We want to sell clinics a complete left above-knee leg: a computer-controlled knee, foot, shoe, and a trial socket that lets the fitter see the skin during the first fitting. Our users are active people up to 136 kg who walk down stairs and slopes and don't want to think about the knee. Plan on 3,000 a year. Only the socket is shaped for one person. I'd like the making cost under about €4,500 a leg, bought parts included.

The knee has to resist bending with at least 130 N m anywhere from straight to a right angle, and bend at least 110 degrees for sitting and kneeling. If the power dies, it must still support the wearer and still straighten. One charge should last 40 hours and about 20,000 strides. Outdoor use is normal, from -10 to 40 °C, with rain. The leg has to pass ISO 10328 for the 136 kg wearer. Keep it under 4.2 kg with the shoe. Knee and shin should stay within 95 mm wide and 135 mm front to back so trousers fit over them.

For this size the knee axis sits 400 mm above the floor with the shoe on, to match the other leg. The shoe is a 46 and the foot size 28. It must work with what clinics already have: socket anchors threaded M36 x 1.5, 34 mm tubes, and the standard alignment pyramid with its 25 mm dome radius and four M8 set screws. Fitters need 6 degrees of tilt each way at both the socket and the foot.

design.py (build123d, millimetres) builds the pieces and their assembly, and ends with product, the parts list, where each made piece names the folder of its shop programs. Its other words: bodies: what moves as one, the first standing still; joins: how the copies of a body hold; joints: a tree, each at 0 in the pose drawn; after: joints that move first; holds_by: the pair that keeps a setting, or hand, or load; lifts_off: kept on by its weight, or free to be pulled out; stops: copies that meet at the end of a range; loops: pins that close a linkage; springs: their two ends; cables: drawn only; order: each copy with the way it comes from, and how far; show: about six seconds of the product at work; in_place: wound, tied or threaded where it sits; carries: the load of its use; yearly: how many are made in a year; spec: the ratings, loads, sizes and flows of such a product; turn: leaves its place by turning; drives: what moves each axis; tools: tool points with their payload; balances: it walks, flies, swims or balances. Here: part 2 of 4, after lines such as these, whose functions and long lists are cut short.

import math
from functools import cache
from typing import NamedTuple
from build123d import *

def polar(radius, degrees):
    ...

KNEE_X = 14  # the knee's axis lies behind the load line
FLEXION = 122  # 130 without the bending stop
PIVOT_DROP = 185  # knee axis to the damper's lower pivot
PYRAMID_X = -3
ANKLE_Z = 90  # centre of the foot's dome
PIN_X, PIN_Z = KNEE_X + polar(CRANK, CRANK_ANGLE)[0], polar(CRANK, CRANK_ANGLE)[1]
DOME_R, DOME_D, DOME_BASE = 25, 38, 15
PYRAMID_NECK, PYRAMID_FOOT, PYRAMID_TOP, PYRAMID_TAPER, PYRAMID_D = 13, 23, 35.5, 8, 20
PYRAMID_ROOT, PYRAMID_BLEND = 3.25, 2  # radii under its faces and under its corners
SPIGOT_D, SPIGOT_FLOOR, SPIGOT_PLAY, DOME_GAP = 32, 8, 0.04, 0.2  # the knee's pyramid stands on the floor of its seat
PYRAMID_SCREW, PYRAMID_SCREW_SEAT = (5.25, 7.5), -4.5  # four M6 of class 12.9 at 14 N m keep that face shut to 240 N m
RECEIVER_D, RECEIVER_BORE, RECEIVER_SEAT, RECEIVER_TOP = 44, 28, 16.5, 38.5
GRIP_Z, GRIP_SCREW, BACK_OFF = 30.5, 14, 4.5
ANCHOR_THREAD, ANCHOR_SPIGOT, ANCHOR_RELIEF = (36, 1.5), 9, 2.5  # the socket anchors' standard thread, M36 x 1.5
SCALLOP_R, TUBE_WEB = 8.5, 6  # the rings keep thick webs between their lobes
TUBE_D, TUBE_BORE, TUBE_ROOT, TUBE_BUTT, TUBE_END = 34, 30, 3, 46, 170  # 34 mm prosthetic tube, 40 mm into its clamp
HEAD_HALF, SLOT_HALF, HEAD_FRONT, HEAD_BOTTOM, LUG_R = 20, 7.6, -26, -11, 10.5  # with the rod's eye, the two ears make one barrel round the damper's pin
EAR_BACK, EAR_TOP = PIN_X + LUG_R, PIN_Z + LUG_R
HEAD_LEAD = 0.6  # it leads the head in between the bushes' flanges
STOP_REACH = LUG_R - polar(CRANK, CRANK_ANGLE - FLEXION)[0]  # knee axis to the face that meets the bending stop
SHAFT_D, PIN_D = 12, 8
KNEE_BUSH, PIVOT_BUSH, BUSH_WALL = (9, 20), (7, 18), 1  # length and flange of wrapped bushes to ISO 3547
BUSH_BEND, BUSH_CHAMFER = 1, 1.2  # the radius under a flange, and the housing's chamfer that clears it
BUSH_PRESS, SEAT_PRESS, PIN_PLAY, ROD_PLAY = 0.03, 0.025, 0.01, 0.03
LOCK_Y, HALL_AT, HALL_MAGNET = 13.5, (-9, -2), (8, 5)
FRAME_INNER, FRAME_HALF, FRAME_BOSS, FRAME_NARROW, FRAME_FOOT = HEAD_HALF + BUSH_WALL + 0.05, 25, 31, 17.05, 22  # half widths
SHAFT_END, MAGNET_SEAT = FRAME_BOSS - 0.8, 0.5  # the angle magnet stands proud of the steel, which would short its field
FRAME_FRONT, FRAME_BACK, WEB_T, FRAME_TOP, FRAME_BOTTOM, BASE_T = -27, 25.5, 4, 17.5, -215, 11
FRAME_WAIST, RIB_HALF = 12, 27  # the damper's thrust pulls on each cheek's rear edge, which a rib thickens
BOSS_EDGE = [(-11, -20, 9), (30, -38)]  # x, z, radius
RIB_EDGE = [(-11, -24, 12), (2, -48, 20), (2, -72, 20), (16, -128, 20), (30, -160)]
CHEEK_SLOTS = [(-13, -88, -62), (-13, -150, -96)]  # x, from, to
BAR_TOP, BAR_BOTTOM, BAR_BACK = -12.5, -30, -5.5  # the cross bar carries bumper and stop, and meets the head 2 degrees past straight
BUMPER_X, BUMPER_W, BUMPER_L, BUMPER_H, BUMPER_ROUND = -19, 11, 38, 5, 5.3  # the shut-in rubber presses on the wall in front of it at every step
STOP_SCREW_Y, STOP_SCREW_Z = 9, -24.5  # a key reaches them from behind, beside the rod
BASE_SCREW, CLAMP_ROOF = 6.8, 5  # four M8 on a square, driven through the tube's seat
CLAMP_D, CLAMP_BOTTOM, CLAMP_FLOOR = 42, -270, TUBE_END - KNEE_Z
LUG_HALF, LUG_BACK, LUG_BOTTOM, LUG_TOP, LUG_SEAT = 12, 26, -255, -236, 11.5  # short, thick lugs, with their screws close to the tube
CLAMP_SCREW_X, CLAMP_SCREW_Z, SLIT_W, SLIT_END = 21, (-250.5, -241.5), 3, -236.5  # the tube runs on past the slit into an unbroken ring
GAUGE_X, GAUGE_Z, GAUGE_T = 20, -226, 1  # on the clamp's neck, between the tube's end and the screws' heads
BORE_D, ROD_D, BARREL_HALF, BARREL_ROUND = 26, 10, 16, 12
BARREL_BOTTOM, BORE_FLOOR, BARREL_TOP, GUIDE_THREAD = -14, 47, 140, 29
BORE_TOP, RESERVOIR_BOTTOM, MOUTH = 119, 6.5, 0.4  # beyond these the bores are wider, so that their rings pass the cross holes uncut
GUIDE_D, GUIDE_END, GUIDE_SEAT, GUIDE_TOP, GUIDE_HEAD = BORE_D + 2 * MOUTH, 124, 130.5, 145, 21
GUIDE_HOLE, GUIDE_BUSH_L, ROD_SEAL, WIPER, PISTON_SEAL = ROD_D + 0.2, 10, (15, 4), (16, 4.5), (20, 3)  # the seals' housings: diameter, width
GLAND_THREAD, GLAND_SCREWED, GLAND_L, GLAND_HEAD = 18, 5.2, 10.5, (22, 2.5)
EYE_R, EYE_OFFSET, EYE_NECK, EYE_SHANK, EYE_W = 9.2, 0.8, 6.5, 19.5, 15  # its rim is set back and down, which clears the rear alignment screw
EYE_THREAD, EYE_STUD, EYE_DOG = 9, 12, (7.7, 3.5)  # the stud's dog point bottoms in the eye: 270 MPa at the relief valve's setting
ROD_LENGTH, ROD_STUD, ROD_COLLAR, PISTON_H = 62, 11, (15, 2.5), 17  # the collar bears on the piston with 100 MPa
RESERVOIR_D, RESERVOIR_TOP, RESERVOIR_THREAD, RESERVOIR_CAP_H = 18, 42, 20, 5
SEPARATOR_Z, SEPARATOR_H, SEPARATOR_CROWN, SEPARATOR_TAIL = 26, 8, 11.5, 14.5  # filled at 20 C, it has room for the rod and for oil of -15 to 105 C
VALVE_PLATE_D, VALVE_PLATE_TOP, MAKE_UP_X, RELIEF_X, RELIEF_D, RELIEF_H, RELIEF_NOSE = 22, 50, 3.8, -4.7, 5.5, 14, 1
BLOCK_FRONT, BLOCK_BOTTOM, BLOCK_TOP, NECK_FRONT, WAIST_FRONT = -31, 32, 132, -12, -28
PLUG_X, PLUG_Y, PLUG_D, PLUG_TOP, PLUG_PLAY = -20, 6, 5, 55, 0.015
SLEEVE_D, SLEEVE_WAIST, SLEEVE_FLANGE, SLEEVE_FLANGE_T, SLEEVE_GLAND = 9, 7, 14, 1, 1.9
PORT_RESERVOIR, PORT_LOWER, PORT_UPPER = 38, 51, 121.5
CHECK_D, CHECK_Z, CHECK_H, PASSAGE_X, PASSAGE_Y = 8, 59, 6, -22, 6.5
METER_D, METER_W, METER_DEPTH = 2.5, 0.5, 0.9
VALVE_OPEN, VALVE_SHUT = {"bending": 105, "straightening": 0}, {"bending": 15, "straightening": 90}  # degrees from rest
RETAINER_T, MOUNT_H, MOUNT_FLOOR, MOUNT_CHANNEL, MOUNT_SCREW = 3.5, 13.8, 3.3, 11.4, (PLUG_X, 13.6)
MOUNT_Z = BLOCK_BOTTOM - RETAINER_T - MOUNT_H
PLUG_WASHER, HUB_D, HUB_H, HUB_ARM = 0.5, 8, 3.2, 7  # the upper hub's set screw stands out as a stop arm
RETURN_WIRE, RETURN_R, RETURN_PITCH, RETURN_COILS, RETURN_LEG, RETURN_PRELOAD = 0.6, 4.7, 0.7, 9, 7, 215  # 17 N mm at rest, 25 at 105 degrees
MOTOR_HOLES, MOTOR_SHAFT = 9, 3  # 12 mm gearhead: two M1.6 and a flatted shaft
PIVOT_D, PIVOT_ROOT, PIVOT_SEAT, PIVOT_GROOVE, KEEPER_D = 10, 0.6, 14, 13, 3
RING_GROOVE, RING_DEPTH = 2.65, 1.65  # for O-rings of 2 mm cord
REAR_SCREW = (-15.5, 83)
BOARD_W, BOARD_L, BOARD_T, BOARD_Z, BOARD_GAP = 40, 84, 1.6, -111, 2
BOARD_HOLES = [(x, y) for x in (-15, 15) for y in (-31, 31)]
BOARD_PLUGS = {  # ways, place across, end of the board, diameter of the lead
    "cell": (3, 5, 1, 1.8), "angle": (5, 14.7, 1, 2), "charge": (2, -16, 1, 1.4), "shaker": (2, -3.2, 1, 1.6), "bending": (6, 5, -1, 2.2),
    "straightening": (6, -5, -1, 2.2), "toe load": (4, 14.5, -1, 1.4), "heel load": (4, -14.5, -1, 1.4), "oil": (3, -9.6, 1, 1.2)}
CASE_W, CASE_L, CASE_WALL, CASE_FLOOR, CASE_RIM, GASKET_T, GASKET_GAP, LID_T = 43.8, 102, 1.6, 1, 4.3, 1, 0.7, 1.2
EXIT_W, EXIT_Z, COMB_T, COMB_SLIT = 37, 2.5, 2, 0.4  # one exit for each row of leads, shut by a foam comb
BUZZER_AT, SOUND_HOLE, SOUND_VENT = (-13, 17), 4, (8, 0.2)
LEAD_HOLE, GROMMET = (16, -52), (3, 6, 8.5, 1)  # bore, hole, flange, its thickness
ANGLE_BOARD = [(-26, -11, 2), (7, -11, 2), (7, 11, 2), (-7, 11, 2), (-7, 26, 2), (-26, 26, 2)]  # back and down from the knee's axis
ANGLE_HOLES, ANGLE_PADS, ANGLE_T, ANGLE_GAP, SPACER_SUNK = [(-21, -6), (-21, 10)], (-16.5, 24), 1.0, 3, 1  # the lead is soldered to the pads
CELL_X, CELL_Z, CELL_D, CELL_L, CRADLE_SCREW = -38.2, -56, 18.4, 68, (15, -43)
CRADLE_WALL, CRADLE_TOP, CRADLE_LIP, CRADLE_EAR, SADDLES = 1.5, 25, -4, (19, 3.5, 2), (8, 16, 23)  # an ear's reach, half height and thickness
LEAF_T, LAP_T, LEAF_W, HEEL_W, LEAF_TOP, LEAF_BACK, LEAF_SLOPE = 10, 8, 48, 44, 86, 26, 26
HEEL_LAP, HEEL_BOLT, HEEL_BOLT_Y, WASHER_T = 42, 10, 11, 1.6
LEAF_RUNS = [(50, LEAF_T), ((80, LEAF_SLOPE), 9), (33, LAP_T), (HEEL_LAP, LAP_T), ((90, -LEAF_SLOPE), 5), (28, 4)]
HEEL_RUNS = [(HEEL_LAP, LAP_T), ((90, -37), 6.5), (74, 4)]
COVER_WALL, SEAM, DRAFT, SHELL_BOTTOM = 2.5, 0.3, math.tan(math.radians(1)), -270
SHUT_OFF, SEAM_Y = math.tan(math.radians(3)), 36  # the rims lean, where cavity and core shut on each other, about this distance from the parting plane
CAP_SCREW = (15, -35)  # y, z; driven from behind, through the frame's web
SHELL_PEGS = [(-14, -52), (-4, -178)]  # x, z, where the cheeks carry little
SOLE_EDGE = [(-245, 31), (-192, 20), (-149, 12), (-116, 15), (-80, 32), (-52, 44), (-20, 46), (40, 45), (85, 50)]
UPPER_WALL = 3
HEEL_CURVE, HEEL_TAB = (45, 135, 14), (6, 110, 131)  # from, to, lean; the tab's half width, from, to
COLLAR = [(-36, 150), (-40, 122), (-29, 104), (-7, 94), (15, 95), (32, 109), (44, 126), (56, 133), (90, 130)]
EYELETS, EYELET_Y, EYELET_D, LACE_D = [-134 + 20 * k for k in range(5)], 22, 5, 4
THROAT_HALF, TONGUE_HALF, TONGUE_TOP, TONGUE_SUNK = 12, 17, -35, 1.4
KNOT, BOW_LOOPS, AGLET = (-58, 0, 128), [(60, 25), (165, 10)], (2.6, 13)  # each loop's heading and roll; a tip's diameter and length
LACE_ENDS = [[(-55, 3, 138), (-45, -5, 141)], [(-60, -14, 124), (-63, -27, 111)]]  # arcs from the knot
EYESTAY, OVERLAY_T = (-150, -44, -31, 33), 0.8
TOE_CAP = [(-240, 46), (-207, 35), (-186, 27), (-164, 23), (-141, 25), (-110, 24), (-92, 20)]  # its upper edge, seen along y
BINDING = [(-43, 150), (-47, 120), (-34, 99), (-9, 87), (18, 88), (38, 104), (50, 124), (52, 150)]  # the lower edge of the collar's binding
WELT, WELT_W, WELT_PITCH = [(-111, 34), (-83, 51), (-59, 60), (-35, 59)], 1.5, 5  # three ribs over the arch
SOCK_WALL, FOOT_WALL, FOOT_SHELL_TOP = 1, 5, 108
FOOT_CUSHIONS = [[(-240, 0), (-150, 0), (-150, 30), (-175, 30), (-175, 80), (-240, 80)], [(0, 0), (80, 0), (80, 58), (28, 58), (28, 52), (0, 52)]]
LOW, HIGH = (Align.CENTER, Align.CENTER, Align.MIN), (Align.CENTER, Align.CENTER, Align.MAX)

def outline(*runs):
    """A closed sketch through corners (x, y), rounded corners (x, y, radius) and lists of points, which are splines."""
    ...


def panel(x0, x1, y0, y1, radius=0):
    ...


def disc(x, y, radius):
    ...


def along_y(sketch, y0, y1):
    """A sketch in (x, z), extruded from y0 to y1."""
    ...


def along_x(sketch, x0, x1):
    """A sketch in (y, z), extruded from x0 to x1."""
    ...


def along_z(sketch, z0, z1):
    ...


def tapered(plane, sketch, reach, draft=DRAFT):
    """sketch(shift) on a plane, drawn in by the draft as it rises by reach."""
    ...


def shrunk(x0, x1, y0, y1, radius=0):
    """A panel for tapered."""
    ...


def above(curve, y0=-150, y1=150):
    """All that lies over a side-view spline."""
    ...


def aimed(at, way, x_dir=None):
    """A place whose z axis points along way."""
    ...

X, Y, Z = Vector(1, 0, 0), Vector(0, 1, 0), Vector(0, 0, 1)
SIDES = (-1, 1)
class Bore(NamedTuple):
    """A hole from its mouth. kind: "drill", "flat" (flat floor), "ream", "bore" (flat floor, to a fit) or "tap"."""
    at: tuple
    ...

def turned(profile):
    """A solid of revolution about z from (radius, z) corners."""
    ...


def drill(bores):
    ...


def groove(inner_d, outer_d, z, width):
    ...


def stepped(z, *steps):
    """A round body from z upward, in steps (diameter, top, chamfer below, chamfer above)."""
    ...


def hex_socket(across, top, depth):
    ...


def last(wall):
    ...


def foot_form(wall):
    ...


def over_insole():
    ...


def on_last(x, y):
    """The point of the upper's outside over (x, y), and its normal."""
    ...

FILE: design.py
def make_sneaker_upper():
    with BuildPart() as throat:  # open between the eyestays, and thinned under them for the tongue
        add(along_z(panel(EYELETS[0] - 10.5, 0, -TONGUE_HALF - 0.5, TONGUE_HALF + 0.5, 10), 55, 170))
        add(last(TONGUE_SUNK), mode=Mode.INTERSECT)
        add(along_z(panel(EYELETS[0] - 5, 5, -THROAT_HALF, THROAT_HALF, 9), 54, 171))
    with BuildPart() as overlays:  # the eyestay round the lacing, the toe cap, the collar's binding and the welts
        add(along_z(panel(*EYESTAY, 18), 55, 150))
        add(along_y(outline(TOE_CAP, (TOE_CAP[-1][0], 0), (TOE_CAP[0][0], 0)), -80, 80) & above(SOLE_EDGE))
        add(along_y(outline(BINDING), -80, 80))
        for rise in (-WELT_PITCH, 0, WELT_PITCH):
            add(along_y(outline([(x, z + rise) for x, z in WELT], [(x, z + rise + WELT_W) for x, z in WELT[::-1]]), -80, 80))
        add(last(-OVERLAY_T), mode=Mode.INTERSECT)
    with BuildPart() as upper:
        add([last(0), overlays.part])
        add(over_insole(), mode=Mode.INTERSECT)
        add(above(COLLAR), mode=Mode.SUBTRACT)
        add(last(UPPER_WALL), mode=Mode.SUBTRACT)
        add(throat.part, mode=Mode.SUBTRACT)
        with Locations(*[aimed(*on_last(x, side * EYELET_Y)) for x in EYELETS for side in SIDES]):
            Cylinder(EYELET_D / 2, 3 * UPPER_WALL, mode=Mode.SUBTRACT)
    return upper.part


def make_lace():
    """Threaded through five pairs of eyelets, crossed over the tongue and tied in a bow, with a stiff tip on each end."""
    lifted = lambda x, y, lift: on_last(x, y)[0] + on_last(x, y)[1] * lift
    cord = lambda path, d: Solid.sweep(Plane(path @ 0, z_dir=path % 0) * disc(0, 0, d / 2), path)
    rest = OVERLAY_T + LACE_D / 2
    strands = [*[(x, x, rest) for x in (EYELETS[0], EYELETS[-1])], *[(a, b, rest + 1.5) for a, b in zip(EYELETS, EYELETS[1:])], *[(b, a, rest - 1) for a, b in zip(EYELETS, EYELETS[1:])]]
    with BuildPart() as lace:
        for x in EYELETS:
            for side in SIDES:
                with Locations(aimed(*on_last(x, side * EYELET_Y)) * Pos(0, 0, rest)):
                    Sphere(LACE_D / 2 + 0.3)
                    Cylinder(LACE_D / 2 - 0.2, rest + UPPER_WALL - 0.5, align=HIGH)
        for a, b, lift in strands:
            add(cord(Edge.make_three_point_arc(lifted(a, -EYELET_Y, rest), lifted((a + b) / 2, 0, lift), lifted(b, EYELET_Y, rest)), LACE_D + (lift - rest) / 10))
        with Locations(KNOT):
            Sphere(4)
        for heading, roll in BOW_LOOPS:
            with Locations(Pos(KNOT) * Pos(-1, 0, 1.5) * Rot(0, -32, 0) * Rot(0, 0, heading) * Rot(roll, -8, 0) * Pos(12, 0, 0)):
                Torus(10, 1.8)
        for points in LACE_ENDS:
            end = Edge.make_three_point_arc(KNOT, *points)
            add([cord(end, 3.2), Solid.make_cylinder(AGLET[0] / 2, AGLET[1], Plane(end @ 1 - end % 1, z_dir=end % 1))])
    return lace.part


def make_heel_tab():
    """A strip of webbing, sewn to the heel."""
    with BuildPart() as tab:
        add(along_x(panel(-HEEL_TAB[0], *HEEL_TAB, 3), 40, 90))
        add(last(-1.5), mode=Mode.INTERSECT)
        add(last(0), mode=Mode.SUBTRACT)
    return tab.part


def make_sock():
    with BuildPart() as sock:
        add(foot_form(0))
        add(along_z(disc(0, 0, RECEIVER_D / 2 + 7.5), 90, 140), mode=Mode.SUBTRACT)
        add(foot_form(SOCK_WALL), mode=Mode.SUBTRACT)
    return sock.part


def make_foot_shell():
    """It is solid under ball and heel, where the leaves bear on it, and has pockets that grip their ends."""
    with BuildPart() as room:
        add(foot_form(FOOT_WALL))
        add([along_y(outline(*cushion), -60, 60) for cushion in FOOT_CUSHIONS], mode=Mode.SUBTRACT)
    with BuildPart() as shell:
        add(foot_form(SOCK_WALL))
        split(bisect_by=Plane.XY.offset(FOOT_SHELL_TOP), keep=Keep.BOTTOM)
        add([room.part, leaf_blank("forefoot"), leaf_blank("heel")], mode=Mode.SUBTRACT)
    return shell.part


def make_tag():
    """The foot's label, on a band round the tube adapter."""
    with BuildPart() as tag:
        add(turned([(RECEIVER_D / 2, 0), (RECEIVER_D / 2 + 0.6, 0), (RECEIVER_D / 2 + 0.6, 2.5), (RECEIVER_D / 2, 2.5)]))
        add(along_z(panel(RECEIVER_D / 2 + 0.2, RECEIVER_D / 2 + 23, -9.5, 9.5, 2), 1, 1.6))
    return tag.part


# ---------------------------------------------------------------- pyramids and receivers
GRIP_R = PYRAMID_NECK / 2 + (GRIP_Z - PYRAMID_FOOT) * math.tan(math.radians(PYRAMID_TAPER))
GRIPS = [Rot(0, 0, 90 * k) * Pos(GRIP_R, 0, GRIP_Z) * Rot(0, 90 + PYRAMID_TAPER, 0) for k in range(4)]  # on each face, looking out
GRIP_BORES = [Bore(tuple((g * Pos(0, 0, 15.5)).position), -Plane(g).z_dir, 8, 11, "tap", True) for g in GRIPS]
PYRAMID_SCREWS = [(a * PYRAMID_SCREW[0], b * PYRAMID_SCREW[1]) for a in SIDES for b in SIDES]
PYRAMID_BORES = [Bore((x, y, SPIGOT_FLOOR), Z, 6, 9.5, "tap", lead=0.2) for x, y in PYRAMID_SCREWS]
SEAT_Z = math.sqrt(DOME_R ** 2 - RECEIVER_SEAT ** 2)


def pyramid_flank():
    """What is cut away beside one face."""
    top = PYRAMID_TOP + 4
    flare = (top - PYRAMID_FOOT) * math.tan(math.radians(PYRAMID_TAPER))
    return along_y(outline((PYRAMID_NECK / 2, PYRAMID_FOOT, PYRAMID_ROOT), (16, PYRAMID_FOOT), (16, top), (PYRAMID_NECK / 2 + flare, top)), -7.5, 7.5)


def domed_pyramid(base):
    with BuildPart(mode=Mode.PRIVATE) as pyramid:
        with BuildSketch(Plane.XZ) as half:
            Circle(DOME_R)
            add(panel(0, DOME_D / 2, base, PYRAMID_TOP), mode=Mode.INTERSECT)
            add(panel(0, PYRAMID_D / 2, base, PYRAMID_TOP))
            fillet(half.vertices().sort_by_distance((PYRAMID_D / 2, PYRAMID_FOOT, 0))[0], PYRAMID_BLEND)
            chamfer(half.vertices().sort_by_distance((PYRAMID_D / 2, PYRAMID_TOP, 0))[0], 1)
        revolve(axis=Axis.Z)
        add([Rot(0, 0, 90 * k) * pyramid_flank() for k in range(4)], mode=Mode.SUBTRACT)
    return pyramid.part


def make_pyramid():
    """Four screws from below draw it down into the knee head."""
    top = domed_pyramid(DOME_BASE + DOME_GAP)
    with BuildPart() as pyramid:
        add(top)
        stepped(SPIGOT_FLOOR, (SPIGOT_D - SPIGOT_PLAY, DOME_BASE + DOME_GAP, 0.6, 0))
        drill(PYRAMID_BORES)
    return pyramid.part


def scallops():
    """Between the four lobes of a receiver."""
    centre = RECEIVER_BORE / 2 + TUBE_WEB + SCALLOP_R
    scallop = SlotCenterPoint((centre + 5, 0), (centre, 0), 2 * SCALLOP_R, mode=Mode.PRIVATE).face()
    return [Rot(0, 0, 45 + 90 * k) * along_z(scallop, SEAT_Z, RECEIVER_TOP - 4) for k in range(4)]


def receiver_ring():
    add(turned([(0, SEAT_Z), (RECEIVER_SEAT + 0.7, SEAT_Z), (RECEIVER_D / 2, SEAT_Z + 3.7), (RECEIVER_D / 2, RECEIVER_TOP), (0, RECEIVER_TOP)]))
    add(Solid.make_sphere(DOME_R), mode=Mode.SUBTRACT)


def make_socket_receiver():
    reliefs, d = scallops(), ANCHOR_THREAD[0]
    with BuildPart() as receiver:
        receiver_ring()
        add(reliefs, mode=Mode.SUBTRACT)
        stepped(RECEIVER_TOP, (d, RECEIVER_TOP + ANCHOR_SPIGOT, 0, 1))
        groove(d - 2.3, d, RECEIVER_TOP, ANCHOR_RELIEF)
        drill([Bore((0, 0, RECEIVER_TOP + ANCHOR_SPIGOT), -Z, RECEIVER_BORE, 35, "flat"), *GRIP_BORES])
    return receiver.part


def make_tube_adapter():
    """Its wall is butted where it leaves the clamp."""
    reliefs = scallops()
    with BuildPart() as tube:
        receiver_ring()
        add(reliefs, mode=Mode.SUBTRACT)
        stepped(RECEIVER_TOP, (TUBE_D - 0.04, TUBE_END - ANKLE_Z, 0, 0.5))
        fillet(tube.edges().filter_by_position(Axis.Z, RECEIVER_TOP - 0.1, RECEIVER_TOP + 0.1).sort_by(SortBy.LENGTH)[0], TUBE_ROOT)
        drill([Bore((0, 0, TUBE_BUTT), -Z, RECEIVER_BORE, TUBE_BUTT, "flat", lead=(TUBE_BORE - RECEIVER_BORE) / 2, cone=40),
               Bore((0, 0, TUBE_BUTT), Z, TUBE_BORE, 50, "flat"), *GRIP_BORES])
    return tube.part


# ---------------------------------------------------------------- knee joint
HEAD_BORES = [Bore((PYRAMID_X, 0, DOME_BASE), -Z, SPIGOT_D, DOME_BASE - SPIGOT_FLOOR, "bore", lead=0.6),
              *[Bore((PYRAMID_X + x, y, SPIGOT_FLOOR), -Z, 6.4, SPIGOT_FLOOR - PYRAMID_SCREW_SEAT, through=True) for x, y in PYRAMID_SCREWS],
              Bore((KNEE_X, -HEAD_HALF, 0), Y, SHAFT_D, 2 * HEAD_HALF, "ream", True, 0.4),
              Bore((PIN_X, -HEAD_HALF, PIN_Z), Y, PIN_D, 2 * HEAD_HALF, "ream", True, 0.4),
              Bore((HALL_AT[0], -HEAD_HALF, HALL_AT[1]), Y, HALL_MAGNET[0] + 0.1, HALL_MAGNET[1], "flat", lead=0.3),
              Bore((KNEE_X, LOCK_Y, DOME_BASE), -Z, 5, 12, "tap", True),  # from above, as the damper's thrust stretches the wall under the shaft
              Bore((EAR_BACK, LOCK_Y, PIN_Z), -X, 4, 8, "tap", True)]


def head_section():
    """The underside of its ears stands upright at full flexion."""
    out, along = Vector(polar(1, FLEXION - 180)), Vector(polar(1, FLEXION - 90))
    pin, axis = Vector(PIN_X, PIN_Z), Vector(KNEE_X, 0)
    throat = axis + out * STOP_REACH + along * math.sqrt(HEAD_BOTTOM ** 2 - STOP_REACH ** 2)
    with BuildSketch(mode=Mode.PRIVATE) as side:
        add(outline((HEAD_FRONT, DOME_BASE, 1.5), (HEAD_FRONT, HEAD_BOTTOM, 1), (KNEE_X, HEAD_BOTTOM), *[tuple(p)[:2] for p in (axis + out * STOP_REACH, pin + out * LUG_R)], (PIN_X, DOME_BASE)))
        add([disc(KNEE_X, 0, -HEAD_BOTTOM), disc(PIN_X, PIN_Z, LUG_R)])
        for corner, radius in ((throat, 5.5), ((PIN_X - LUG_R, DOME_BASE, 0), 3.2)):
            fillet(side.vertices().sort_by_distance(corner)[0], radius)
    return side.sketch.face()


def head_blank():
    return along_y(head_section(), -HEAD_HALF, HEAD_HALF)


def head_slot():
    return along_z(panel(KNEE_X + 1, EAR_BACK + 12, -SLOT_HALF, SLOT_HALF, 5.3), HEAD_BOTTOM - 0.5, EAR_TOP)


def head_pocket():
    """For the heads of the pyramid's screws."""
    radius = PYRAMID_SCREW[0]
    x, y = (offset + radius for offset in PYRAMID_SCREW)
    return along_z(panel(PYRAMID_X - x, PYRAMID_X + x, -y, y, radius), HEAD_BOTTOM, PYRAMID_SCREW_SEAT)


def head_lead(side):
    """The chamfer mill's section along one lower edge, from its point."""
    y, z = side * (HEAD_HALF + 2 - HEAD_LEAD), HEAD_BOTTOM + 2
    return [(y, z), (y - 3, z - 3), (y + 3, z - 3)]


def make_knee_head():
    blank = head_blank()
    with BuildPart() as head:
        add(blank)
        add([head_slot(), head_pocket(), *[along_x(outline(*head_lead(side)), HEAD_FRONT - 1, EAR_BACK) for side in SIDES]], mode=Mode.SUBTRACT)
        drill(HEAD_BORES)
    return head.part


def lock_flat(d, z):
    return along_x(panel(-9, 9, z - 3.5, z + 3.5, 3.2), d / 2 - 0.8, d / 2)


def make_knee_shaft():
    with BuildPart() as shaft:
        stepped(-FRAME_BOSS, (SHAFT_D - PIN_PLAY, SHAFT_END, 0.6, 0.6))
        add(lock_flat(SHAFT_D, -LOCK_Y), mode=Mode.SUBTRACT)
        drill([Bore((0, 0, SHAFT_END), -Z, 6.1, MAGNET_SEAT, "flat")])
    return shaft.part


def make_damper_pin():
    with BuildPart() as pin:
        stepped(-HEAD_HALF, (PIN_D - PIN_PLAY, HEAD_HALF, 0.4, 0.4))
        add(lock_flat(PIN_D, -LOCK_Y), mode=Mode.SUBTRACT)
        drill([Bore((0, 0, HEAD_HALF), -Z, 3, 4)])
    return pin.part


KEEPER_Y = (FRAME_NARROW + FRAME_HALF) / 2
BASE_SCREWS = [(a * BASE_SCREW, b * BASE_SCREW) for a in SIDES for b in SIDES]
FRAME_BORES = [Bore((KNEE_X, -FRAME_BOSS, 0), Y, SHAFT_D + 2 * BUSH_WALL, 2 * FRAME_BOSS, "ream", True, 0.4),
               Bore((KNEE_X, -FRAME_HALF, -PIVOT_DROP), Y, PIVOT_SEAT, 2 * FRAME_HALF, "ream", True, 0.3),
               *[Bore((FRAME_BACK, s * KEEPER_Y, -PIVOT_DROP), -X, KEEPER_D, 6, "tap", True) for s in SIDES],
               *[Bore((x, s * FRAME_HALF, z), -s * Y, 6, 8, "drill", True, 0.3) for s in SIDES for x, z in SHELL_PEGS],
               *[Bore((KNEE_X + x, -FRAME_BOSS, -down), Y, 3.95, SPACER_SUNK, "flat") for x, down in ANGLE_HOLES],
               *[Bore((KNEE_X + x, SPACER_SUNK - FRAME_BOSS, -down), Y, 2, 6, "tap") for x, down in ANGLE_HOLES],
               *[Bore((FRAME_FRONT, y, BOARD_Z + z), X, 3, 6, "tap", True) for y, z in BOARD_HOLES],
               *[Bore((FRAME_FRONT, s * CRADLE_SCREW[0], CRADLE_SCREW[1]), X, 3, 6, "tap", True) for s in SIDES],
               Bore((FRAME_FRONT, *LEAD_HOLE), X, GROMMET[1], WEB_T, "drill", True, 0.5),
               *[Bore((BAR_BACK, s * STOP_SCREW_Y, STOP_SCREW_Z), -X, 4, 9, "tap") for s in SIDES],
               *[Bore((FRAME_FRONT, s * CAP_SCREW[0], CAP_SCREW[1]), X, 3.4, WEB_T, through=True) for s in SIDES],
               *[Bore((x, y, FRAME_BOTTOM), Z, 8, BASE_T + 0.5, "tap", True, 0.3) for x, y in BASE_SCREWS]]
KNEE_MOUTHS = [Bore((KNEE_X, s * FRAME_INNER, 0), s * Y, SHAFT_D + 2 * BUSH_WALL, 2, "flat", lead=BUSH_CHAMFER) for s in SIDES]


def frame_blank():
    base, top = CLAMP_D / 2, FRAME_BOTTOM + BASE_T
    return along_y(outline((FRAME_FRONT, -2, 8), (FRAME_FRONT, -165, 20), (-base, top + 8, 20), (-base, FRAME_BOTTOM), (base, FRAME_BOTTOM), (base, top, 10),
                           (FRAME_BACK, -189, 10), (FRAME_BACK, -140, 40), (FRAME_WAIST, -65, 40), (FRAME_WAIST, -18, 10), (26.5, -9, 10), (26.5, FRAME_TOP, 11),
                           (-2, FRAME_TOP, 6), (-11, 12, 6)), -FRAME_BOSS, FRAME_BOSS)


def bumper_blank(grown=0.0):
    half_w, half_l = BUMPER_W / 2 + grown, BUMPER_L / 2 + grown
    return along_z(panel(BUMPER_X - half_w, BUMPER_X + half_w, -half_l, half_l, BUMPER_ROUND + grown), HEAD_BOTTOM - BUMPER_H, HEAD_BOTTOM)


def make_extension_bumper():
    """Rubber of 90 Shore A, shut in its pocket but for the last 1.5 mm."""
    with BuildPart() as bumper:
        add(bumper_blank(0.2))
    return bumper.part


def frame_channel():
    """The room for the damper, and the windows through the web."""
    half = [(FRAME_NARROW, FRAME_BOTTOM + BASE_T, 7.2), (FRAME_NARROW, -168, 10), (FRAME_INNER, -156, 10), (FRAME_INNER, BAR_BOTTOM, 7.5)]
    room = outline(*half, *[(-y, z, r) for y, z, r in half[::-1]])
    return {"fork": along_x(panel(-FRAME_INNER, FRAME_INNER, -60, 30, 7.5), BAR_BACK, 27),
            "head room": along_z(panel(FRAME_FRONT - 8, BAR_BACK + 8, -FRAME_INNER, FRAME_INNER, 7.5), BAR_TOP, FRAME_TOP),
            "bumper pocket": bumper_blank(),
            "channel": along_x(room, FRAME_FRONT + WEB_T, 27),
            "cable window": along_x(panel(-FRAME_NARROW, FRAME_NARROW, -200, -160, 7.5), FRAME_FRONT - 0.5, FRAME_FRONT + WEB_T),
            "web slot": along_x(panel(-10, 10, -148, -70, 9), FRAME_FRONT - 0.5, FRAME_FRONT + WEB_T)}


def cheek_cuts(side):
    """One cheek steps down from its bearing boss to the rib, the web and the foot, and is slotted where it carries little."""
    beyond = lambda edge: outline((-45, 35), (-45, -232), (50, -232), (50, edge[-1][1]), *edge[::-1], (edge[0][0], 35))
    return {"rib": along_y(beyond(BOSS_EDGE), side * RIB_HALF, side * FRAME_BOSS), "cheek": along_y(beyond(RIB_EDGE), side * FRAME_HALF, side * RIB_HALF),
            "foot": along_y(outline((-39, -230), (40, -230), (40, -198.5), (-39, -192)), side * FRAME_FOOT, side * FRAME_HALF),
            **{f"slot {k}": along_y(panel(x - 6, x + 6, z0, z1, 5.5), side * (FRAME_INNER - 0.5), side * FRAME_HALF) for k, (x, z0, z1) in enumerate(CHEEK_SLOTS, 1)}}


def make_frame():
    with BuildPart() as frame:
        add(frame_blank())
        for cut in (*frame_channel().values(), *cheek_cuts(-1).values(), *cheek_cuts(1).values()):
            add(cut, mode=Mode.SUBTRACT)
        drill(FRAME_BORES + KNEE_MOUTHS)
    return frame.part


STOP_T, STOP_SUNK = KNEE_X - STOP_REACH - BAR_BACK, 6
STOP_BORES = [b for y in (-STOP_SCREW_Y, STOP_SCREW_Y)
              for b in (Bore((0, y, STOP_T), -Z, 7.5, STOP_SUNK, "flat", lead=0.3), Bore((0, y, STOP_T - STOP_SUNK), -Z, 4.5, STOP_T - STOP_SUNK, through=True))]


def stop_blank():
    return along_z(panel(BAR_BOTTOM - STOP_SCREW_Z, BAR_TOP - 0.5 - STOP_SCREW_Z, 0.2 - FRAME_INNER, FRAME_INNER - 0.2, 2), 0, STOP_T)


def make_bending_stop():
    """The head's ears lie flat on it: 150 MPa when the wearer kneels back with 400 N m."""
    with BuildPart() as stop:
        add(stop_blank())
        drill(STOP_BORES)
    return stop.part


CLAMP_BORES = [Bore((0, 0, CLAMP_BOTTOM), Z, TUBE_D, CLAMP_FLOOR - CLAMP_BOTTOM, "bore", lead=1.2),
               *[Bore((x, y, FRAME_BOTTOM), -Z, 8.4, CLAMP_ROOF, "drill", True, 0.3) for x, y in BASE_SCREWS],
               *[Bore((CLAMP_SCREW_X, LUG_SEAT, z), -Y, 5.3, LUG_SEAT - SLIT_W / 2, through=True) for z in CLAMP_SCREW_Z],
               *[Bore((CLAMP_SCREW_X, -SLIT_W / 2, z), -Y, 5, LUG_HALF - 1, "tap", True) for z in CLAMP_SCREW_Z]]
SLIT_ENDS = [(TUBE_D / 2 - 0.3, 0, z) for z in (CLAMP_BOTTOM - SLIT_W, SLIT_END)]


def clamp_blanks():
    """From the mouth upward."""
    with BuildSketch() as lugged:
        Circle(CLAMP_D / 2)
        add(panel(0, LUG_BACK, -LUG_HALF, LUG_HALF, 0.5))
        fillet(lugged.vertices().filter_by(lambda v: abs(abs(v.Y) - LUG_HALF) < 0.01 and v.X < CLAMP_D / 2), 7.5)
    with BuildSketch() as flatted:
        Circle(CLAMP_D / 2)
        Rectangle(2 * GAUGE_X, 2 * CLAMP_D, mode=Mode.INTERSECT)
    plain = disc(0, 0, CLAMP_D / 2)
    return {"sleeve": along_z(plain, CLAMP_BOTTOM, LUG_BOTTOM), "lug": along_z(lugged.sketch.face(), LUG_BOTTOM, LUG_TOP),
            "ring": along_z(plain, LUG_TOP, CLAMP_FLOOR - 1), "neck": along_z(flatted.sketch.face(), CLAMP_FLOOR - 1, FRAME_BOTTOM)}


def clamp_pocket():
    """It hollows the neck, and takes the heads of the base screws."""
    return along_z(panel(-2 * BASE_SCREW, 2 * BASE_SCREW, -2 * BASE_SCREW, 2 * BASE_SCREW, BASE_SCREW), CLAMP_FLOOR, FRAME_BOTTOM - CLAMP_ROOF)


def lug_seat():
    return along_y(panel(CLAMP_SCREW_X - 4.5, LUG_BACK + 4, LUG_BOTTOM - 3, LUG_TOP + 3, 3.3), LUG_SEAT, LUG_HALF + 3)


def make_tube_clamp():
    """Its hollow neck is the load sensor: a toe load of 246 N m strains it by 0.065 %, and no screw's preload passes through it."""
    blanks, slit = clamp_blanks(), SlotCenterPoint((0, CLAMP_BOTTOM), (0, SLIT_END), SLIT_W).face()
    with BuildPart() as clamp:
        add(list(blanks.values()))
        add([along_x(slit, 0, 40), clamp_pocket(), lug_seat()], mode=Mode.SUBTRACT)
        drill(CLAMP_BORES)
    return clamp.part

# ---------------------------------------------------------------- damper
CYLINDER_BORES = [
    Bore((0, 0, BARREL_TOP), -Z, GUIDE_THREAD, BARREL_TOP - GUIDE_SEAT - 2, "tap", fine=1),
    Bore((0, 0, GUIDE_SEAT), -Z, GUIDE_D, GUIDE_SEAT - BORE_TOP, "bore", lead=0.55, cone=60),
    Bore((0, 0, BORE_TOP), -Z, BORE_D, BORE_TOP - BORE_FLOOR, "bore", lead=MOUTH, cone=60),
    Bore((0, 0, BORE_FLOOR), -Z, VALVE_PLATE_D, BORE_FLOOR - RESERVOIR_TOP, "bore"),
    Bore((0, 0, RESERVOIR_BOTTOM), Z, RESERVOIR_D, RESERVOIR_TOP + 1 - RESERVOIR_BOTTOM, "bore", lead=MOUTH, cone=60),
    Bore((0, 0, BARREL_BOTTOM), Z, RESERVOIR_D + 2 * MOUTH, RESERVOIR_BOTTOM - BARREL_BOTTOM, "bore"),
    Bore((0, 0, BARREL_BOTTOM), Z, RESERVOIR_THREAD, 7.5, "tap", fine=1),
    *[Bore((PLUG_X, s * PLUG_Y, BLOCK_BOTTOM), Z, SLEEVE_D + 1.6, SLEEVE_GLAND, "bore", lead=0.3, cone=60) for s in SIDES],  # for the sleeves' rings
    *[Bore((PLUG_X, s * PLUG_Y, BLOCK_BOTTOM), Z, SLEEVE_D, CHECK_Z - BLOCK_BOTTOM, "ream") for s in SIDES],
    *[Bore((PLUG_X, s * PLUG_Y, CHECK_Z), Z, CHECK_D, CHECK_H, "ream") for s in SIDES],
    Bore((0, -BARREL_HALF, 0), Y, PIVOT_D + 2 * BUSH_WALL, 2 * BARREL_HALF, "ream", True, BUSH_CHAMFER),
    *[Bore((REAR_SCREW[0], s * BARREL_HALF, REAR_SCREW[1]), -s * Y, 3, 5, "tap") for s in SIDES]]
PORTS = [*[(s * PLUG_Y, PORT_RESERVOIR, 29) for s in SIDES], (-PLUG_Y, PORT_LOWER, 23), *[(s * PLUG_Y, PORT_UPPER, 23) for s in SIDES]]  # y, z, depth
CYLINDER_BORES += [b for y, z, depth in PORTS for b in (Bore((BLOCK_FRONT, y, z), X, 4.2, depth), Bore((BLOCK_FRONT, y, z), X, 5, 6.3, "tap"))]
CYLINDER_BORES += [Bore((PASSAGE_X, s * PASSAGE_Y, BLOCK_TOP), -Z, 8, 7.5, "tap", fine=1) for s in SIDES]
JIG_BORES = [*[Bore((PASSAGE_X, s * PASSAGE_Y, BLOCK_TOP), -Z, 7, BLOCK_TOP - CHECK_Z - CHECK_H - 0.5) for s in SIDES],  # the two passages
             *[Bore((MOUNT_SCREW[0], s * MOUNT_SCREW[1], BLOCK_BOTTOM), Z, 2.5, 9, "tap") for s in SIDES]]
PIVOT_MOUTH = Bore((0, BARREL_HALF, 0), -Y, PIVOT_D + 2 * BUSH_WALL, 2, "flat", lead=BUSH_CHAMFER)


def barrel_section(grown, front):
    half, radius = BARREL_HALF + grown, BARREL_ROUND + grown
    return outline((front, -half), (half, -half, radius), (half, half, radius), (front, half))


def cylinder_cuts():
    across = lambda x, z0, z1: along_x(panel(-28, 28, z0, z1), BLOCK_FRONT, x)
    return {"motor room": across(NECK_FRONT, BARREL_BOTTOM - 12, BLOCK_BOTTOM), "waist": across(WAIST_FRONT, 58, 114),
            "shoulder": across(-BARREL_HALF + 0.2, BLOCK_TOP, BARREL_TOP + 14)}


def cylinder_pocket(side):
    return along_y(panel(-9, 26, 11, 42, 5.5), side * 12, side * BARREL_HALF)


def make_cylinder():
    """Barrel, valve block and reservoir in one. The lateral valve throttles bending, the medial one straightening.
    Both let out into the reservoir, from which a check valve fills each chamber."""
    with BuildPart() as cylinder:
        add(along_z(barrel_section(0, BLOCK_FRONT), BARREL_BOTTOM, BARREL_TOP))
        add([*cylinder_cuts().values(), *map(cylinder_pocket, SIDES)], mode=Mode.SUBTRACT)
        drill([*CYLINDER_BORES, *JIG_BORES, PIVOT_MOUTH])
    return cylinder.part


GUIDE_RING_Z, ROD_SEAL_Z, PISTON_RING_Z, SEPARATOR_RING_Z = GUIDE_END + 1.5, GUIDE_END + GLAND_L, 7, 1.5
GUIDE_FLATS, GUIDE_BUSH_Z, GLAND_BOTTOM = 19, ROD_SEAL_Z - 1 - GUIDE_BUSH_L, GUIDE_END - GLAND_HEAD[1]
GLAND_SEAT = Bore((0, 0, GUIDE_END), Z, GLAND_THREAD, GLAND_SCREWED + 0.3, "tap", fine=1)


def spanner_flats(z0, z1):
    return [along_z(panel(*sorted((s * GUIDE_FLATS / 2, s * 22)), -14, 14), z0, z1) for s in SIDES]


def guide_flats():
    return spanner_flats(BARREL_TOP + 1.7, GUIDE_TOP)


def gland_flats():
    return spanner_flats(GLAND_BOTTOM, GUIDE_END + 0.3)


def make_rod_guide():
    """The seal's housing is open toward the oil, so that the U-cup slides in unfolded, over a 20 degree lead."""
    housing = GUIDE_END + GLAND_SEAT.pilot[1]
    with BuildPart() as guide:
        stepped(GUIDE_END, (GUIDE_D - 0.05, BARREL_TOP - 6.5, 0.6, 0), (GUIDE_THREAD, BARREL_TOP, 0.7, 0), (31, BARREL_TOP + 1.5, 0, 0.5), (GUIDE_HEAD, GUIDE_TOP, 0, 1.5))
        groove(GUIDE_THREAD - 1.5, GUIDE_THREAD, BARREL_TOP - 1.6, 1.6)
        groove(GUIDE_D - 2 * RING_DEPTH, GUIDE_D, GUIDE_RING_Z, RING_GROOVE)
        drill([Bore((0, 0, GUIDE_END), Z, GUIDE_HOLE, GUIDE_TOP - GUIDE_END, through=True), GLAND_SEAT,
               Bore((0, 0, housing), Z, ROD_SEAL[0], ROD_SEAL_Z + ROD_SEAL[1] - housing, "bore", lead=0.5, cone=40),
               Bore((0, 0, GUIDE_TOP), -Z, *WIPER, "bore", lead=0.3)])
        add(guide_flats(), mode=Mode.SUBTRACT)
    return guide.part


def make_seal_gland():
    """It screws into the guide from the oil's side, shuts the seal's housing with its nose, and carries the guide bush."""
    with BuildPart() as gland:
        stepped(GLAND_BOTTOM, (GLAND_HEAD[0], GUIDE_END, 0.3, 0), (GLAND_THREAD, GUIDE_END + GLAND_SCREWED, 0, 0.6), (ROD_SEAL[0] - ROD_PLAY, ROD_SEAL_Z, 0, 0.3))
        groove(GLAND_THREAD - 1.5, GLAND_THREAD, GUIDE_END, 1.6)
        drill([Bore((0, 0, GLAND_BOTTOM), Z, GUIDE_HOLE, ROD_SEAL_Z - GLAND_BOTTOM, through=True),
               Bore((0, 0, GLAND_BOTTOM), Z, ROD_D + 2 * BUSH_WALL, GUIDE_BUSH_Z + GUIDE_BUSH_L - GLAND_BOTTOM, "bore", lead=0.5)])
        add(gland_flats(), mode=Mode.SUBTRACT)
    return gland.part


DOG_Z = ROD_LENGTH + EYE_STUD - EYE_DOG[1]


def make_piston_rod():
    """The thrust enters at the dog point and leaves by the collar; the chamfer under the eye stands free."""
    with BuildPart() as rod:
        stepped(-ROD_STUD, (8, 0, 0.8, 0), (*ROD_COLLAR, 0.3, 0.3), (ROD_D - ROD_PLAY, ROD_LENGTH, 0, (ROD_D - ROD_PLAY - EYE_THREAD) / 2),
                (EYE_THREAD, DOG_Z, 0, (EYE_THREAD - EYE_DOG[0]) / 2), (EYE_DOG[0], ROD_LENGTH + EYE_STUD, 0, 0.1))
        groove(6.2, 8, -2, 2)
        groove(EYE_THREAD - 1.5, EYE_THREAD, ROD_LENGTH, 1.6)
    return rod.part


PISTON_BORES = [Bore((0, 0, PISTON_H), -Z, 8, ROD_STUD + 1, "tap")]  # blind, so that no oil passes the ring by


def make_piston():
    with BuildPart() as piston:
        stepped(0, (BORE_D - 0.06, PISTON_H, 0.5, 0.5))
        groove(PISTON_SEAL[0], BORE_D, PISTON_RING_Z, PISTON_SEAL[1])
        drill(PISTON_BORES)
    return piston.part


EYE_BORES = [Bore((0, -EYE_W / 2, 0), Y, PIN_D + 2 * BUSH_WALL, EYE_W, "ream", True, 0.3),
             Bore((0, 0, -EYE_SHANK), Z, EYE_THREAD, EYE_STUD - 2, "tap", lead=0.6, fine=1, square=True)]


def eye_blank():
    with BuildSketch() as side:
        add(disc(EYE_OFFSET, -EYE_OFFSET, EYE_R))
        add(panel(-EYE_NECK, EYE_NECK, -EYE_SHANK, 0))
        fillet(side.vertices().filter_by(lambda v: -EYE_R - EYE_OFFSET < v.Y < -2), 5.5)
    return along_y(side.sketch.face(), -EYE_W / 2, EYE_W / 2)


def make_rod_eye():
    blank = eye_blank()
    with BuildPart() as eye:
        add(blank)
        drill(EYE_BORES)
    return eye.part


PIVOT_TIP, PIVOT_STEP, PIVOT_HEAD = BARREL_HALF + BUSH_WALL - PIVOT_BUSH[0], FRAME_NARROW + 0.1, FRAME_HALF + 1.5
PIVOT_BORES = [Bore((0, 0, PIVOT_HEAD), -Z, 4, 5, "tap")]  # for a puller


def make_pivot_pin():
    """Both pins are pressed into one bore through the frame, and a set screw in its groove keeps each."""
    with BuildPart() as pin:
        stepped(PIVOT_TIP, (PIVOT_D - PIN_PLAY, PIVOT_STEP, 0.4, 0), (PIVOT_SEAT + SEAT_PRESS, FRAME_HALF, 0.4, 0), (16, PIVOT_HEAD, 0, 0.4))
        fillet(pin.edges().filter_by_position(Axis.Z, PIVOT_STEP - 0.1, PIVOT_STEP + 0.1).sort_by(SortBy.LENGTH)[0], PIVOT_ROOT)
        groove(PIVOT_GROOVE, PIVOT_SEAT + 1, KEEPER_Y - KEEPER_D / 2, KEEPER_D)
        drill(PIVOT_BORES)
    return pin.part


SEPARATOR_BORES = [Bore((0, 0, -SEPARATOR_TAIL), Z, 4, 6, "tap")]  # a draw screw through the cap holds it at its level while the oil goes in


def make_separator():
    """Its crown stops on the valve plate before the ring reaches the ports, and its tail on the cap before the ring leaves its bore or the spring goes solid."""
    with BuildPart() as separator:
        stepped(-SEPARATOR_TAIL, (10, 0, 0.5, 0), (RESERVOIR_D - 0.06, SEPARATOR_H, 0, 0.5), (8, SEPARATOR_CROWN, 0, 0.5))
        groove(RESERVOIR_D - 2 * RING_DEPTH, RESERVOIR_D, SEPARATOR_RING_Z, RING_GROOVE)
        drill(SEPARATOR_BORES)
    return separator.part


VALVE_PLATE_BORES = [Bore((MAKE_UP_X, 0, VALVE_PLATE_TOP), -Z, CHECK_D, CHECK_H, "bore"),
                     Bore((RELIEF_X, 0, VALVE_PLATE_TOP), -Z, RELIEF_D, CHECK_H - RELIEF_NOSE, "ream", square=True),
                     *[Bore((x, 0, VALVE_PLATE_TOP - CHECK_H), -Z, d - 2, 2, through=True) for x, d in ((MAKE_UP_X, CHECK_D), (RELIEF_X, RELIEF_D))]]


def make_valve_plate():
    """The bore's floor. The oil presses it on its shoulder, and the make-up and relief valves on theirs; its spigot centres the spring."""
    with BuildPart() as plate:
        stepped(RESERVOIR_TOP, (VALVE_PLATE_D + 0.05, BORE_FLOOR, 0.4, 0), (18, VALVE_PLATE_TOP, 0, 0.4))
        drill(VALVE_PLATE_BORES)
    return plate.part


def make_reservoir_cap():
    """Its key socket goes right through, and vents the spring's room."""
    with BuildPart() as cap:
        stepped(0, (RESERVOIR_THREAD, RESERVOIR_CAP_H, 0, 0.7))
        hex_socket(6, RESERVOIR_CAP_H, RESERVOIR_CAP_H)
    return cap.part


SLEEVE_BOTTOM, WALL_REACH = BLOCK_BOTTOM - SLEEVE_FLANGE_T, MOUNT_CHANNEL - PLUG_Y
INLET_GROOVE, OUTLET_GROOVE = (PORT_LOWER - 2.5, 5), (PORT_RESERVOIR - 2, 4)  # from, width
SLEEVE_NOSE, SLEEVE_END = (PORT_LOWER - 4, PLUG_TOP + 2.5), {-1: CHECK_Z, 1: PLUG_TOP + 0.5}


def sleeve_bores(side):
    """Two opposed inlets, where the plug's ports stand when the bending (-1) or straightening (1) valve is wide open; and the outlet."""
    across = Vector(polar(1, VALVE_OPEN["bending" if side < 0 else "straightening"]))
    return [Bore(tuple(across * SLEEVE_D / 2 + Z * PORT_LOWER), -across, METER_D, SLEEVE_D, through=True),
            Bore((SLEEVE_D / 2 + 0.1, 0, PORT_RESERVOIR), -X, 3.8, 2.5, through=True)]


def sleeve_flats(side):
    """They clock it against its twin and the retainer's wall."""
    return [along_z(panel(-12, 12, *sorted((y, math.copysign(14, y)))), SLEEVE_BOTTOM, BLOCK_BOTTOM + 0.2) for y in (side * (WALL_REACH - 0.05), -side * (PLUG_Y - 0.05))]


def make_valve_sleeve(side):
    """The bending sleeve is open at its top, where it backs the check valve. The straightening one is shut, and is fed round its nose."""
    shank = SLEEVE_D + SEAT_PRESS
    with BuildPart() as sleeve:
        if side < 0:
            stepped(SLEEVE_BOTTOM, (SLEEVE_FLANGE, BLOCK_BOTTOM, 0, 0), (shank, CHECK_Z, 0, 0.4))
            groove(SLEEVE_WAIST, SLEEVE_D + 1, *INLET_GROOVE)
        else:
            stepped(SLEEVE_BOTTOM, (SLEEVE_FLANGE, BLOCK_BOTTOM, 0, 0), (shank, SLEEVE_NOSE[0], 0, 0.4), (SLEEVE_WAIST, SLEEVE_NOSE[1], 0, 0.4))
        drill([Bore((0, 0, SLEEVE_BOTTOM), Z, PLUG_D, SLEEVE_END[side] - SLEEVE_BOTTOM, "bore", lead=0.4, cone=60), *sleeve_bores(side)])
        groove(PLUG_D - 1, SLEEVE_WAIST, *OUTLET_GROOVE)
        add(sleeve_flats(side), mode=Mode.SUBTRACT)
    return sleeve.part


COUPLING_Z = MOUNT_Z + MOUNT_FLOOR + PLUG_WASHER
PLUG_SHOULDER = COUPLING_Z + 3 * HUB_H
PLUG_BOTTOM, PLUG_GROOVE = PLUG_SHOULDER - 2.8, (BLOCK_BOTTOM + 0.8, 1.3)
PLUG_HOLLOW = Bore((0, 0, PLUG_TOP), -Z, 3, PLUG_TOP - PORT_RESERVOIR + 1.5)
PLUG_BORES = [Bore((PLUG_D / 2, 0, z), -X, METER_D, PLUG_D, through=True) for z in (PORT_LOWER, PORT_RESERVOIR)]
HUB_TURN = math.degrees(math.atan2(1, HUB_ARM) - math.asin(WALL_REACH / math.hypot(HUB_ARM, 1)))  # at rest the arm lies on the mount's wall: the encoder's zero


def plug_flat():
    return Rot(0, 0, HUB_TURN) * along_z(panel(1, 6, -4, 4), PLUG_BOTTOM, PLUG_SHOULDER)


def make_valve_plug():
    """Opposed ports leave no side load, and both its ends are at low pressure. From wide open, the ports throttle the swing up to 60 degrees;
    then the two slits meter the stance, from 0.55 mm2 to shut at 80. The bending plug rests on the far side of shut,
    where its slits stand 0.2 mm2 open again: without current the knee yields at about 80 degrees a second under 50 N m."""
    with BuildPart() as plug:
        stepped(PLUG_BOTTOM, (MOTOR_SHAFT - 0.02, PLUG_SHOULDER, 0.3, 0), (PLUG_D - PLUG_PLAY, PLUG_TOP, 0, 0.3))
        groove(PLUG_D - 1.7, PLUG_D, *PLUG_GROOVE)
        drill([PLUG_HOLLOW, *PLUG_BORES])
        with Locations(*[(s * PLUG_D / 2, 0, PORT_LOWER) for s in SIDES]):
            Box(2 * METER_DEPTH, PLUG_D, METER_W, mode=Mode.SUBTRACT)
        add(plug_flat(), mode=Mode.SUBTRACT)
    return plug.part


RETURN_START = math.degrees(math.asin((WALL_REACH - RETURN_R - RETURN_WIRE / 2) / RETURN_LEG)) - 90  # where the leg that lies on the mount's wall leaves the coil
RETURN_FINGER = HUB_TURN + math.degrees(math.asin((1 + RETURN_WIRE / 2) / RETURN_R)) - RETURN_START  # from there to the finger that presses on the arm
RETURN_BEND, RETURN_H = 0.9, 9.7
RETURN_WOUND = 360 * RETURN_COILS + RETURN_FINGER - math.degrees(math.atan2(RETURN_BEND, RETURN_R))
RETURN_RISE = RETURN_WOUND / 360 * RETURN_PITCH


def make_return_spring():
    """Without current it turns its valve to rest: bending damped for stance, straightening open."""
    with BuildPart() as spring:
        Cylinder(RETURN_R + RETURN_WIRE / 2 + 0.02, RETURN_RISE + RETURN_WIRE, align=LOW)
        Hole(RETURN_R - RETURN_WIRE / 2 - 0.02)
        add(along_y(disc(RETURN_R, RETURN_WIRE / 2 + 0.02, RETURN_WIRE / 2), -RETURN_LEG, 0))
        add(along_z(disc(*polar(RETURN_R, RETURN_FINGER), RETURN_WIRE / 2), RETURN_RISE, RETURN_H))
    return spring.part


MOTOR_SCREWS = [(PLUG_X + a * MOTOR_HOLES / 2, s * PLUG_Y) for s in SIDES for a in SIDES]
MOUNT_BORES = [*[Bore((PLUG_X, s * PLUG_Y, MOUNT_FLOOR), -Z, 4.05, MOUNT_FLOOR, through=True) for s in SIDES],
               *[Bore((x, y, MOUNT_FLOOR), -Z, 3.3, 1.8, "flat") for x, y in MOTOR_SCREWS],
               *[Bore((x, y, MOUNT_FLOOR - 1.8), -Z, 1.8, MOUNT_FLOOR - 1.8, through=True) for x, y in MOTOR_SCREWS],
               *[Bore((MOUNT_SCREW[0], s * MOUNT_SCREW[1], MOUNT_H), -Z, 2.7, MOUNT_H, through=True) for s in SIDES]]
RETAINER_BORES = [Bore((PLUG_X, s * y, RETAINER_T), -Z, d, RETAINER_T, through=True) for y, d in ((PLUG_Y, PLUG_D + 0.5), (MOUNT_SCREW[1], 2.7)) for s in SIDES]


def mount_blank(top=MOUNT_H):
    return along_z(panel(BLOCK_FRONT, NECK_FRONT - 0.3, -BARREL_HALF, BARREL_HALF, 1), 0, top)


def mount_channel(floor=MOUNT_FLOOR, top=MOUNT_H):
    return along_z(panel(BLOCK_FRONT - 7, NECK_FRONT + 7, -MOUNT_CHANNEL, MOUNT_CHANNEL), floor, top)


def retainer_channel():
    return mount_channel(RETAINER_T - SLEEVE_FLANGE_T - 0.05, RETAINER_T)


def make_sleeve_retainer():
    """It lies under both sleeves' flanges, and leads the oil's thrust of 1.3 kN on each into the mount's screws, two M2.5 of class 12.9 at 1.1 N m.
    It is hardened, as the thrust bends it to 750 MPa if the sleeves' press fits let go."""
    with BuildPart() as retainer:
        add(mount_blank(RETAINER_T))
        add(retainer_channel(), mode=Mode.SUBTRACT)
        drill(RETAINER_BORES)
    return retainer.part


def make_motor_mount():
    with BuildPart() as mount:
        add(mount_blank())
        add(mount_channel(), mode=Mode.SUBTRACT)
        drill(MOUNT_BORES)
    return mount.part


# ---------------------------------------------------------------- electronics
def board_outline():
    return panel(-BOARD_W / 2, BOARD_W / 2, -BOARD_L / 2, BOARD_L / 2, 1)


def make_main_board():
    with BuildPart() as board:
        extrude(board_outline(), BOARD_T)
        with Locations(*BOARD_HOLES):
            Hole(1.6)
    return board.part


def case_outline(inset=0.0):
    return panel(inset - CASE_W / 2, CASE_W / 2 - inset, inset - CASE_L / 2, CASE_L / 2 - inset, 4.5 - inset)


def make_board_case():
    """It shuts the slot in the frame's web. Two low ribs locate the board, and its ends are open across the rows of plugs."""
    rim, floor = Plane.XY.offset(CASE_RIM), CASE_FLOOR - BOARD_GAP
    with BuildPart() as case:
        add(tapered(rim, case_outline, -BOARD_GAP - CASE_RIM))
        add(tapered(rim, lambda shift: case_outline(CASE_WALL + shift), floor - CASE_RIM), mode=Mode.SUBTRACT)
        fillet(case.edges().filter_by_position(Axis.Z, floor - 0.1, floor + 0.1), 0.7)
        with Locations(*BOARD_HOLES):
            Cylinder(3.5, BOARD_GAP, align=HIGH)
            Hole(1.7)
        with Locations(*[(0, end * (BOARD_L / 2 + 0.9), -BOARD_GAP) for end in SIDES]):
            Box(CASE_W - CASE_WALL, 1.2, BOARD_GAP + 1, align=LOW)
        add([case_exit(end) for end in SIDES], mode=Mode.SUBTRACT)
    return case.part


def case_exit(end):
    half, flare = EXIT_W / 2, CASE_RIM * SHUT_OFF
    return along_y(outline((flare - half, 0), (half - flare, 0), (half, CASE_RIM), (-half, CASE_RIM)), end * (CASE_L / 2 - 2 * CASE_WALL), end * (CASE_L / 2 + 5))


def make_lead_comb(end):
    """Each lead is pushed down its slit after it is plugged in, and lifts out again; the lid's gasket shuts the slits."""
    with BuildPart() as comb:
        with BuildSketch():
            Rectangle(EXIT_W, CASE_RIM, align=(Align.CENTER, Align.MIN))
            for _, x, row, d in BOARD_PLUGS.values():
                if row == end:
                    with Locations((x, EXIT_Z)):
                        Circle(d / 2, mode=Mode.SUBTRACT)
                        Rectangle(COMB_SLIT, CASE_RIM, align=(Align.CENTER, Align.MIN), mode=Mode.SUBTRACT)
        extrude(amount=COMB_T)
    return comb.part


def make_case_gasket():
    with BuildPart() as gasket:
        extrude(case_outline(), GASKET_T)
        extrude(case_outline(2), GASKET_T, mode=Mode.SUBTRACT)
    return gasket.part


LID_TOP = CASE_RIM + GASKET_GAP + LID_T


def make_case_lid():
    """Its posts stop on the board, and so set the gasket's squeeze. The buzzer sounds through a hole under a waterproof vent."""
    with BuildPart() as lid:
        add(along_z(case_outline(), LID_TOP - LID_T, LID_TOP))
        chamfer(lid.faces().sort_by(Axis.Z)[-1].edges(), LID_T / 2)
        with Locations(*[(s * (BOARD_W / 2 - 0.5), 4, LID_TOP) for s in SIDES]):
            Box(1.6, BOARD_L - 4, 1.5, align=LOW)
        with Locations(*[(x, y, BOARD_T) for x, y in BOARD_HOLES]):
            Cone(3.1, 3.2, LID_TOP - BOARD_T, align=LOW)
            Hole(1.7)
        with Locations(BUZZER_AT):
            Hole(SOUND_HOLE / 2)
    return lid.part


def make_angle_board():
    with BuildPart() as board:
        extrude(outline(*ANGLE_BOARD), ANGLE_T)
        with Locations(*ANGLE_HOLES):
            Hole(1.1)
    return board.part


CRADLE_BACK = FRAME_FRONT - CELL_X


def cradle_passage():
    """The leads' way to the board case, which the mould's back plate forms."""
    return along_y(outline((3.5, -4), (CRADLE_BACK, -4.5), (CRADLE_BACK, 6), (3.5, 5.5, 1)), -14, 14)


def make_cell_cradle():
    """An open channel with three saddles and a floor for the cell; the cell's lead runs down through notches in the saddles."""
    back, reach, screw_z = Plane.YZ.offset(CRADLE_BACK), CRADLE_LIP - CRADLE_BACK, CRADLE_SCREW[1] - CELL_Z
    inner, outer = CELL_D / 2 + 0.1, CELL_D / 2 + 0.3 + CRADLE_WALL
    with BuildPart() as room:
        add(tapered(back.offset(-CRADLE_WALL), shrunk(-inner, inner, 0, 40, 0.8), reach, -DRAFT))
        fillet(room.faces().sort_by(Axis.X)[-1].edges(), 0.7)
        add([tapered(back, shrunk(-outer, outer, z - 0.7, z + 0.7), 3 - CRADLE_BACK) for z in SADDLES], mode=Mode.SUBTRACT)
        add([along_z(disc(0, 0, CELL_D / 2 + 0.05), 2, 30), along_z(outline((2, -8), (CRADLE_BACK - CRADLE_WALL, -7.8), (CRADLE_BACK - CRADLE_WALL, -4.2), (2, -4)), 2, 30)])
    with BuildPart() as cradle:
        add(tapered(back, shrunk(-outer, outer, -2, CRADLE_TOP, 1), reach))
        add(tapered(back, shrunk(-CRADLE_EAR[0], CRADLE_EAR[0], screw_z - CRADLE_EAR[1], screw_z + CRADLE_EAR[1], 3), -CRADLE_EAR[2]))
        add([room.part, cradle_passage()], mode=Mode.SUBTRACT)
        drill([Bore((CRADLE_BACK, s * CRADLE_SCREW[0], screw_z), -X, 3.4, 3, "flat") for s in SIDES])
    return cradle.part


# ---------------------------------------------------------------- spring foot
def leaf_path(at, heading, runs):
    """One face of a leaf, in (x, z)."""
    at, edges = Vector(at), []
    for run, _ in runs:
        way = Vector(polar(1, heading))
        if isinstance(run, tuple):
            chord = 2 * run[0] * math.sin(math.radians(abs(run[1]) / 2))
            edges.append(Edge.make_tangent_arc(at, way, at + Vector(polar(chord, heading + run[1] / 2))))
            heading += run[1]
        else:
            edges.append(Edge.make_line(at, at + way * run))
        at = edges[-1] @ 1
    return edges


FOREFOOT_PATH = leaf_path((LEAF_BACK, LEAF_TOP - LEAF_T), 180, LEAF_RUNS)
HEEL_PATH = leaf_path(FOREFOOT_PATH[3] @ 1, LEAF_SLOPE, HEEL_RUNS)
HEEL_BOLT_WAY = Z.rotate(Axis.Y, -LEAF_SLOPE)
HEEL_BOLTS = [aimed(Plane.XZ.from_local_coords(HEEL_PATH[0] @ (HEEL_BOLT / HEEL_LAP)) + s * HEEL_BOLT_Y * Y, HEEL_BOLT_WAY) for s in SIDES]  # between the leaves
HEEL_BORES = [Bore(tuple(place.position - HEEL_BOLT_WAY * LAP_T), HEEL_BOLT_WAY, 6.4, 2 * LAP_T, through=True) for place in HEEL_BOLTS]
LEAF_END_R = 16
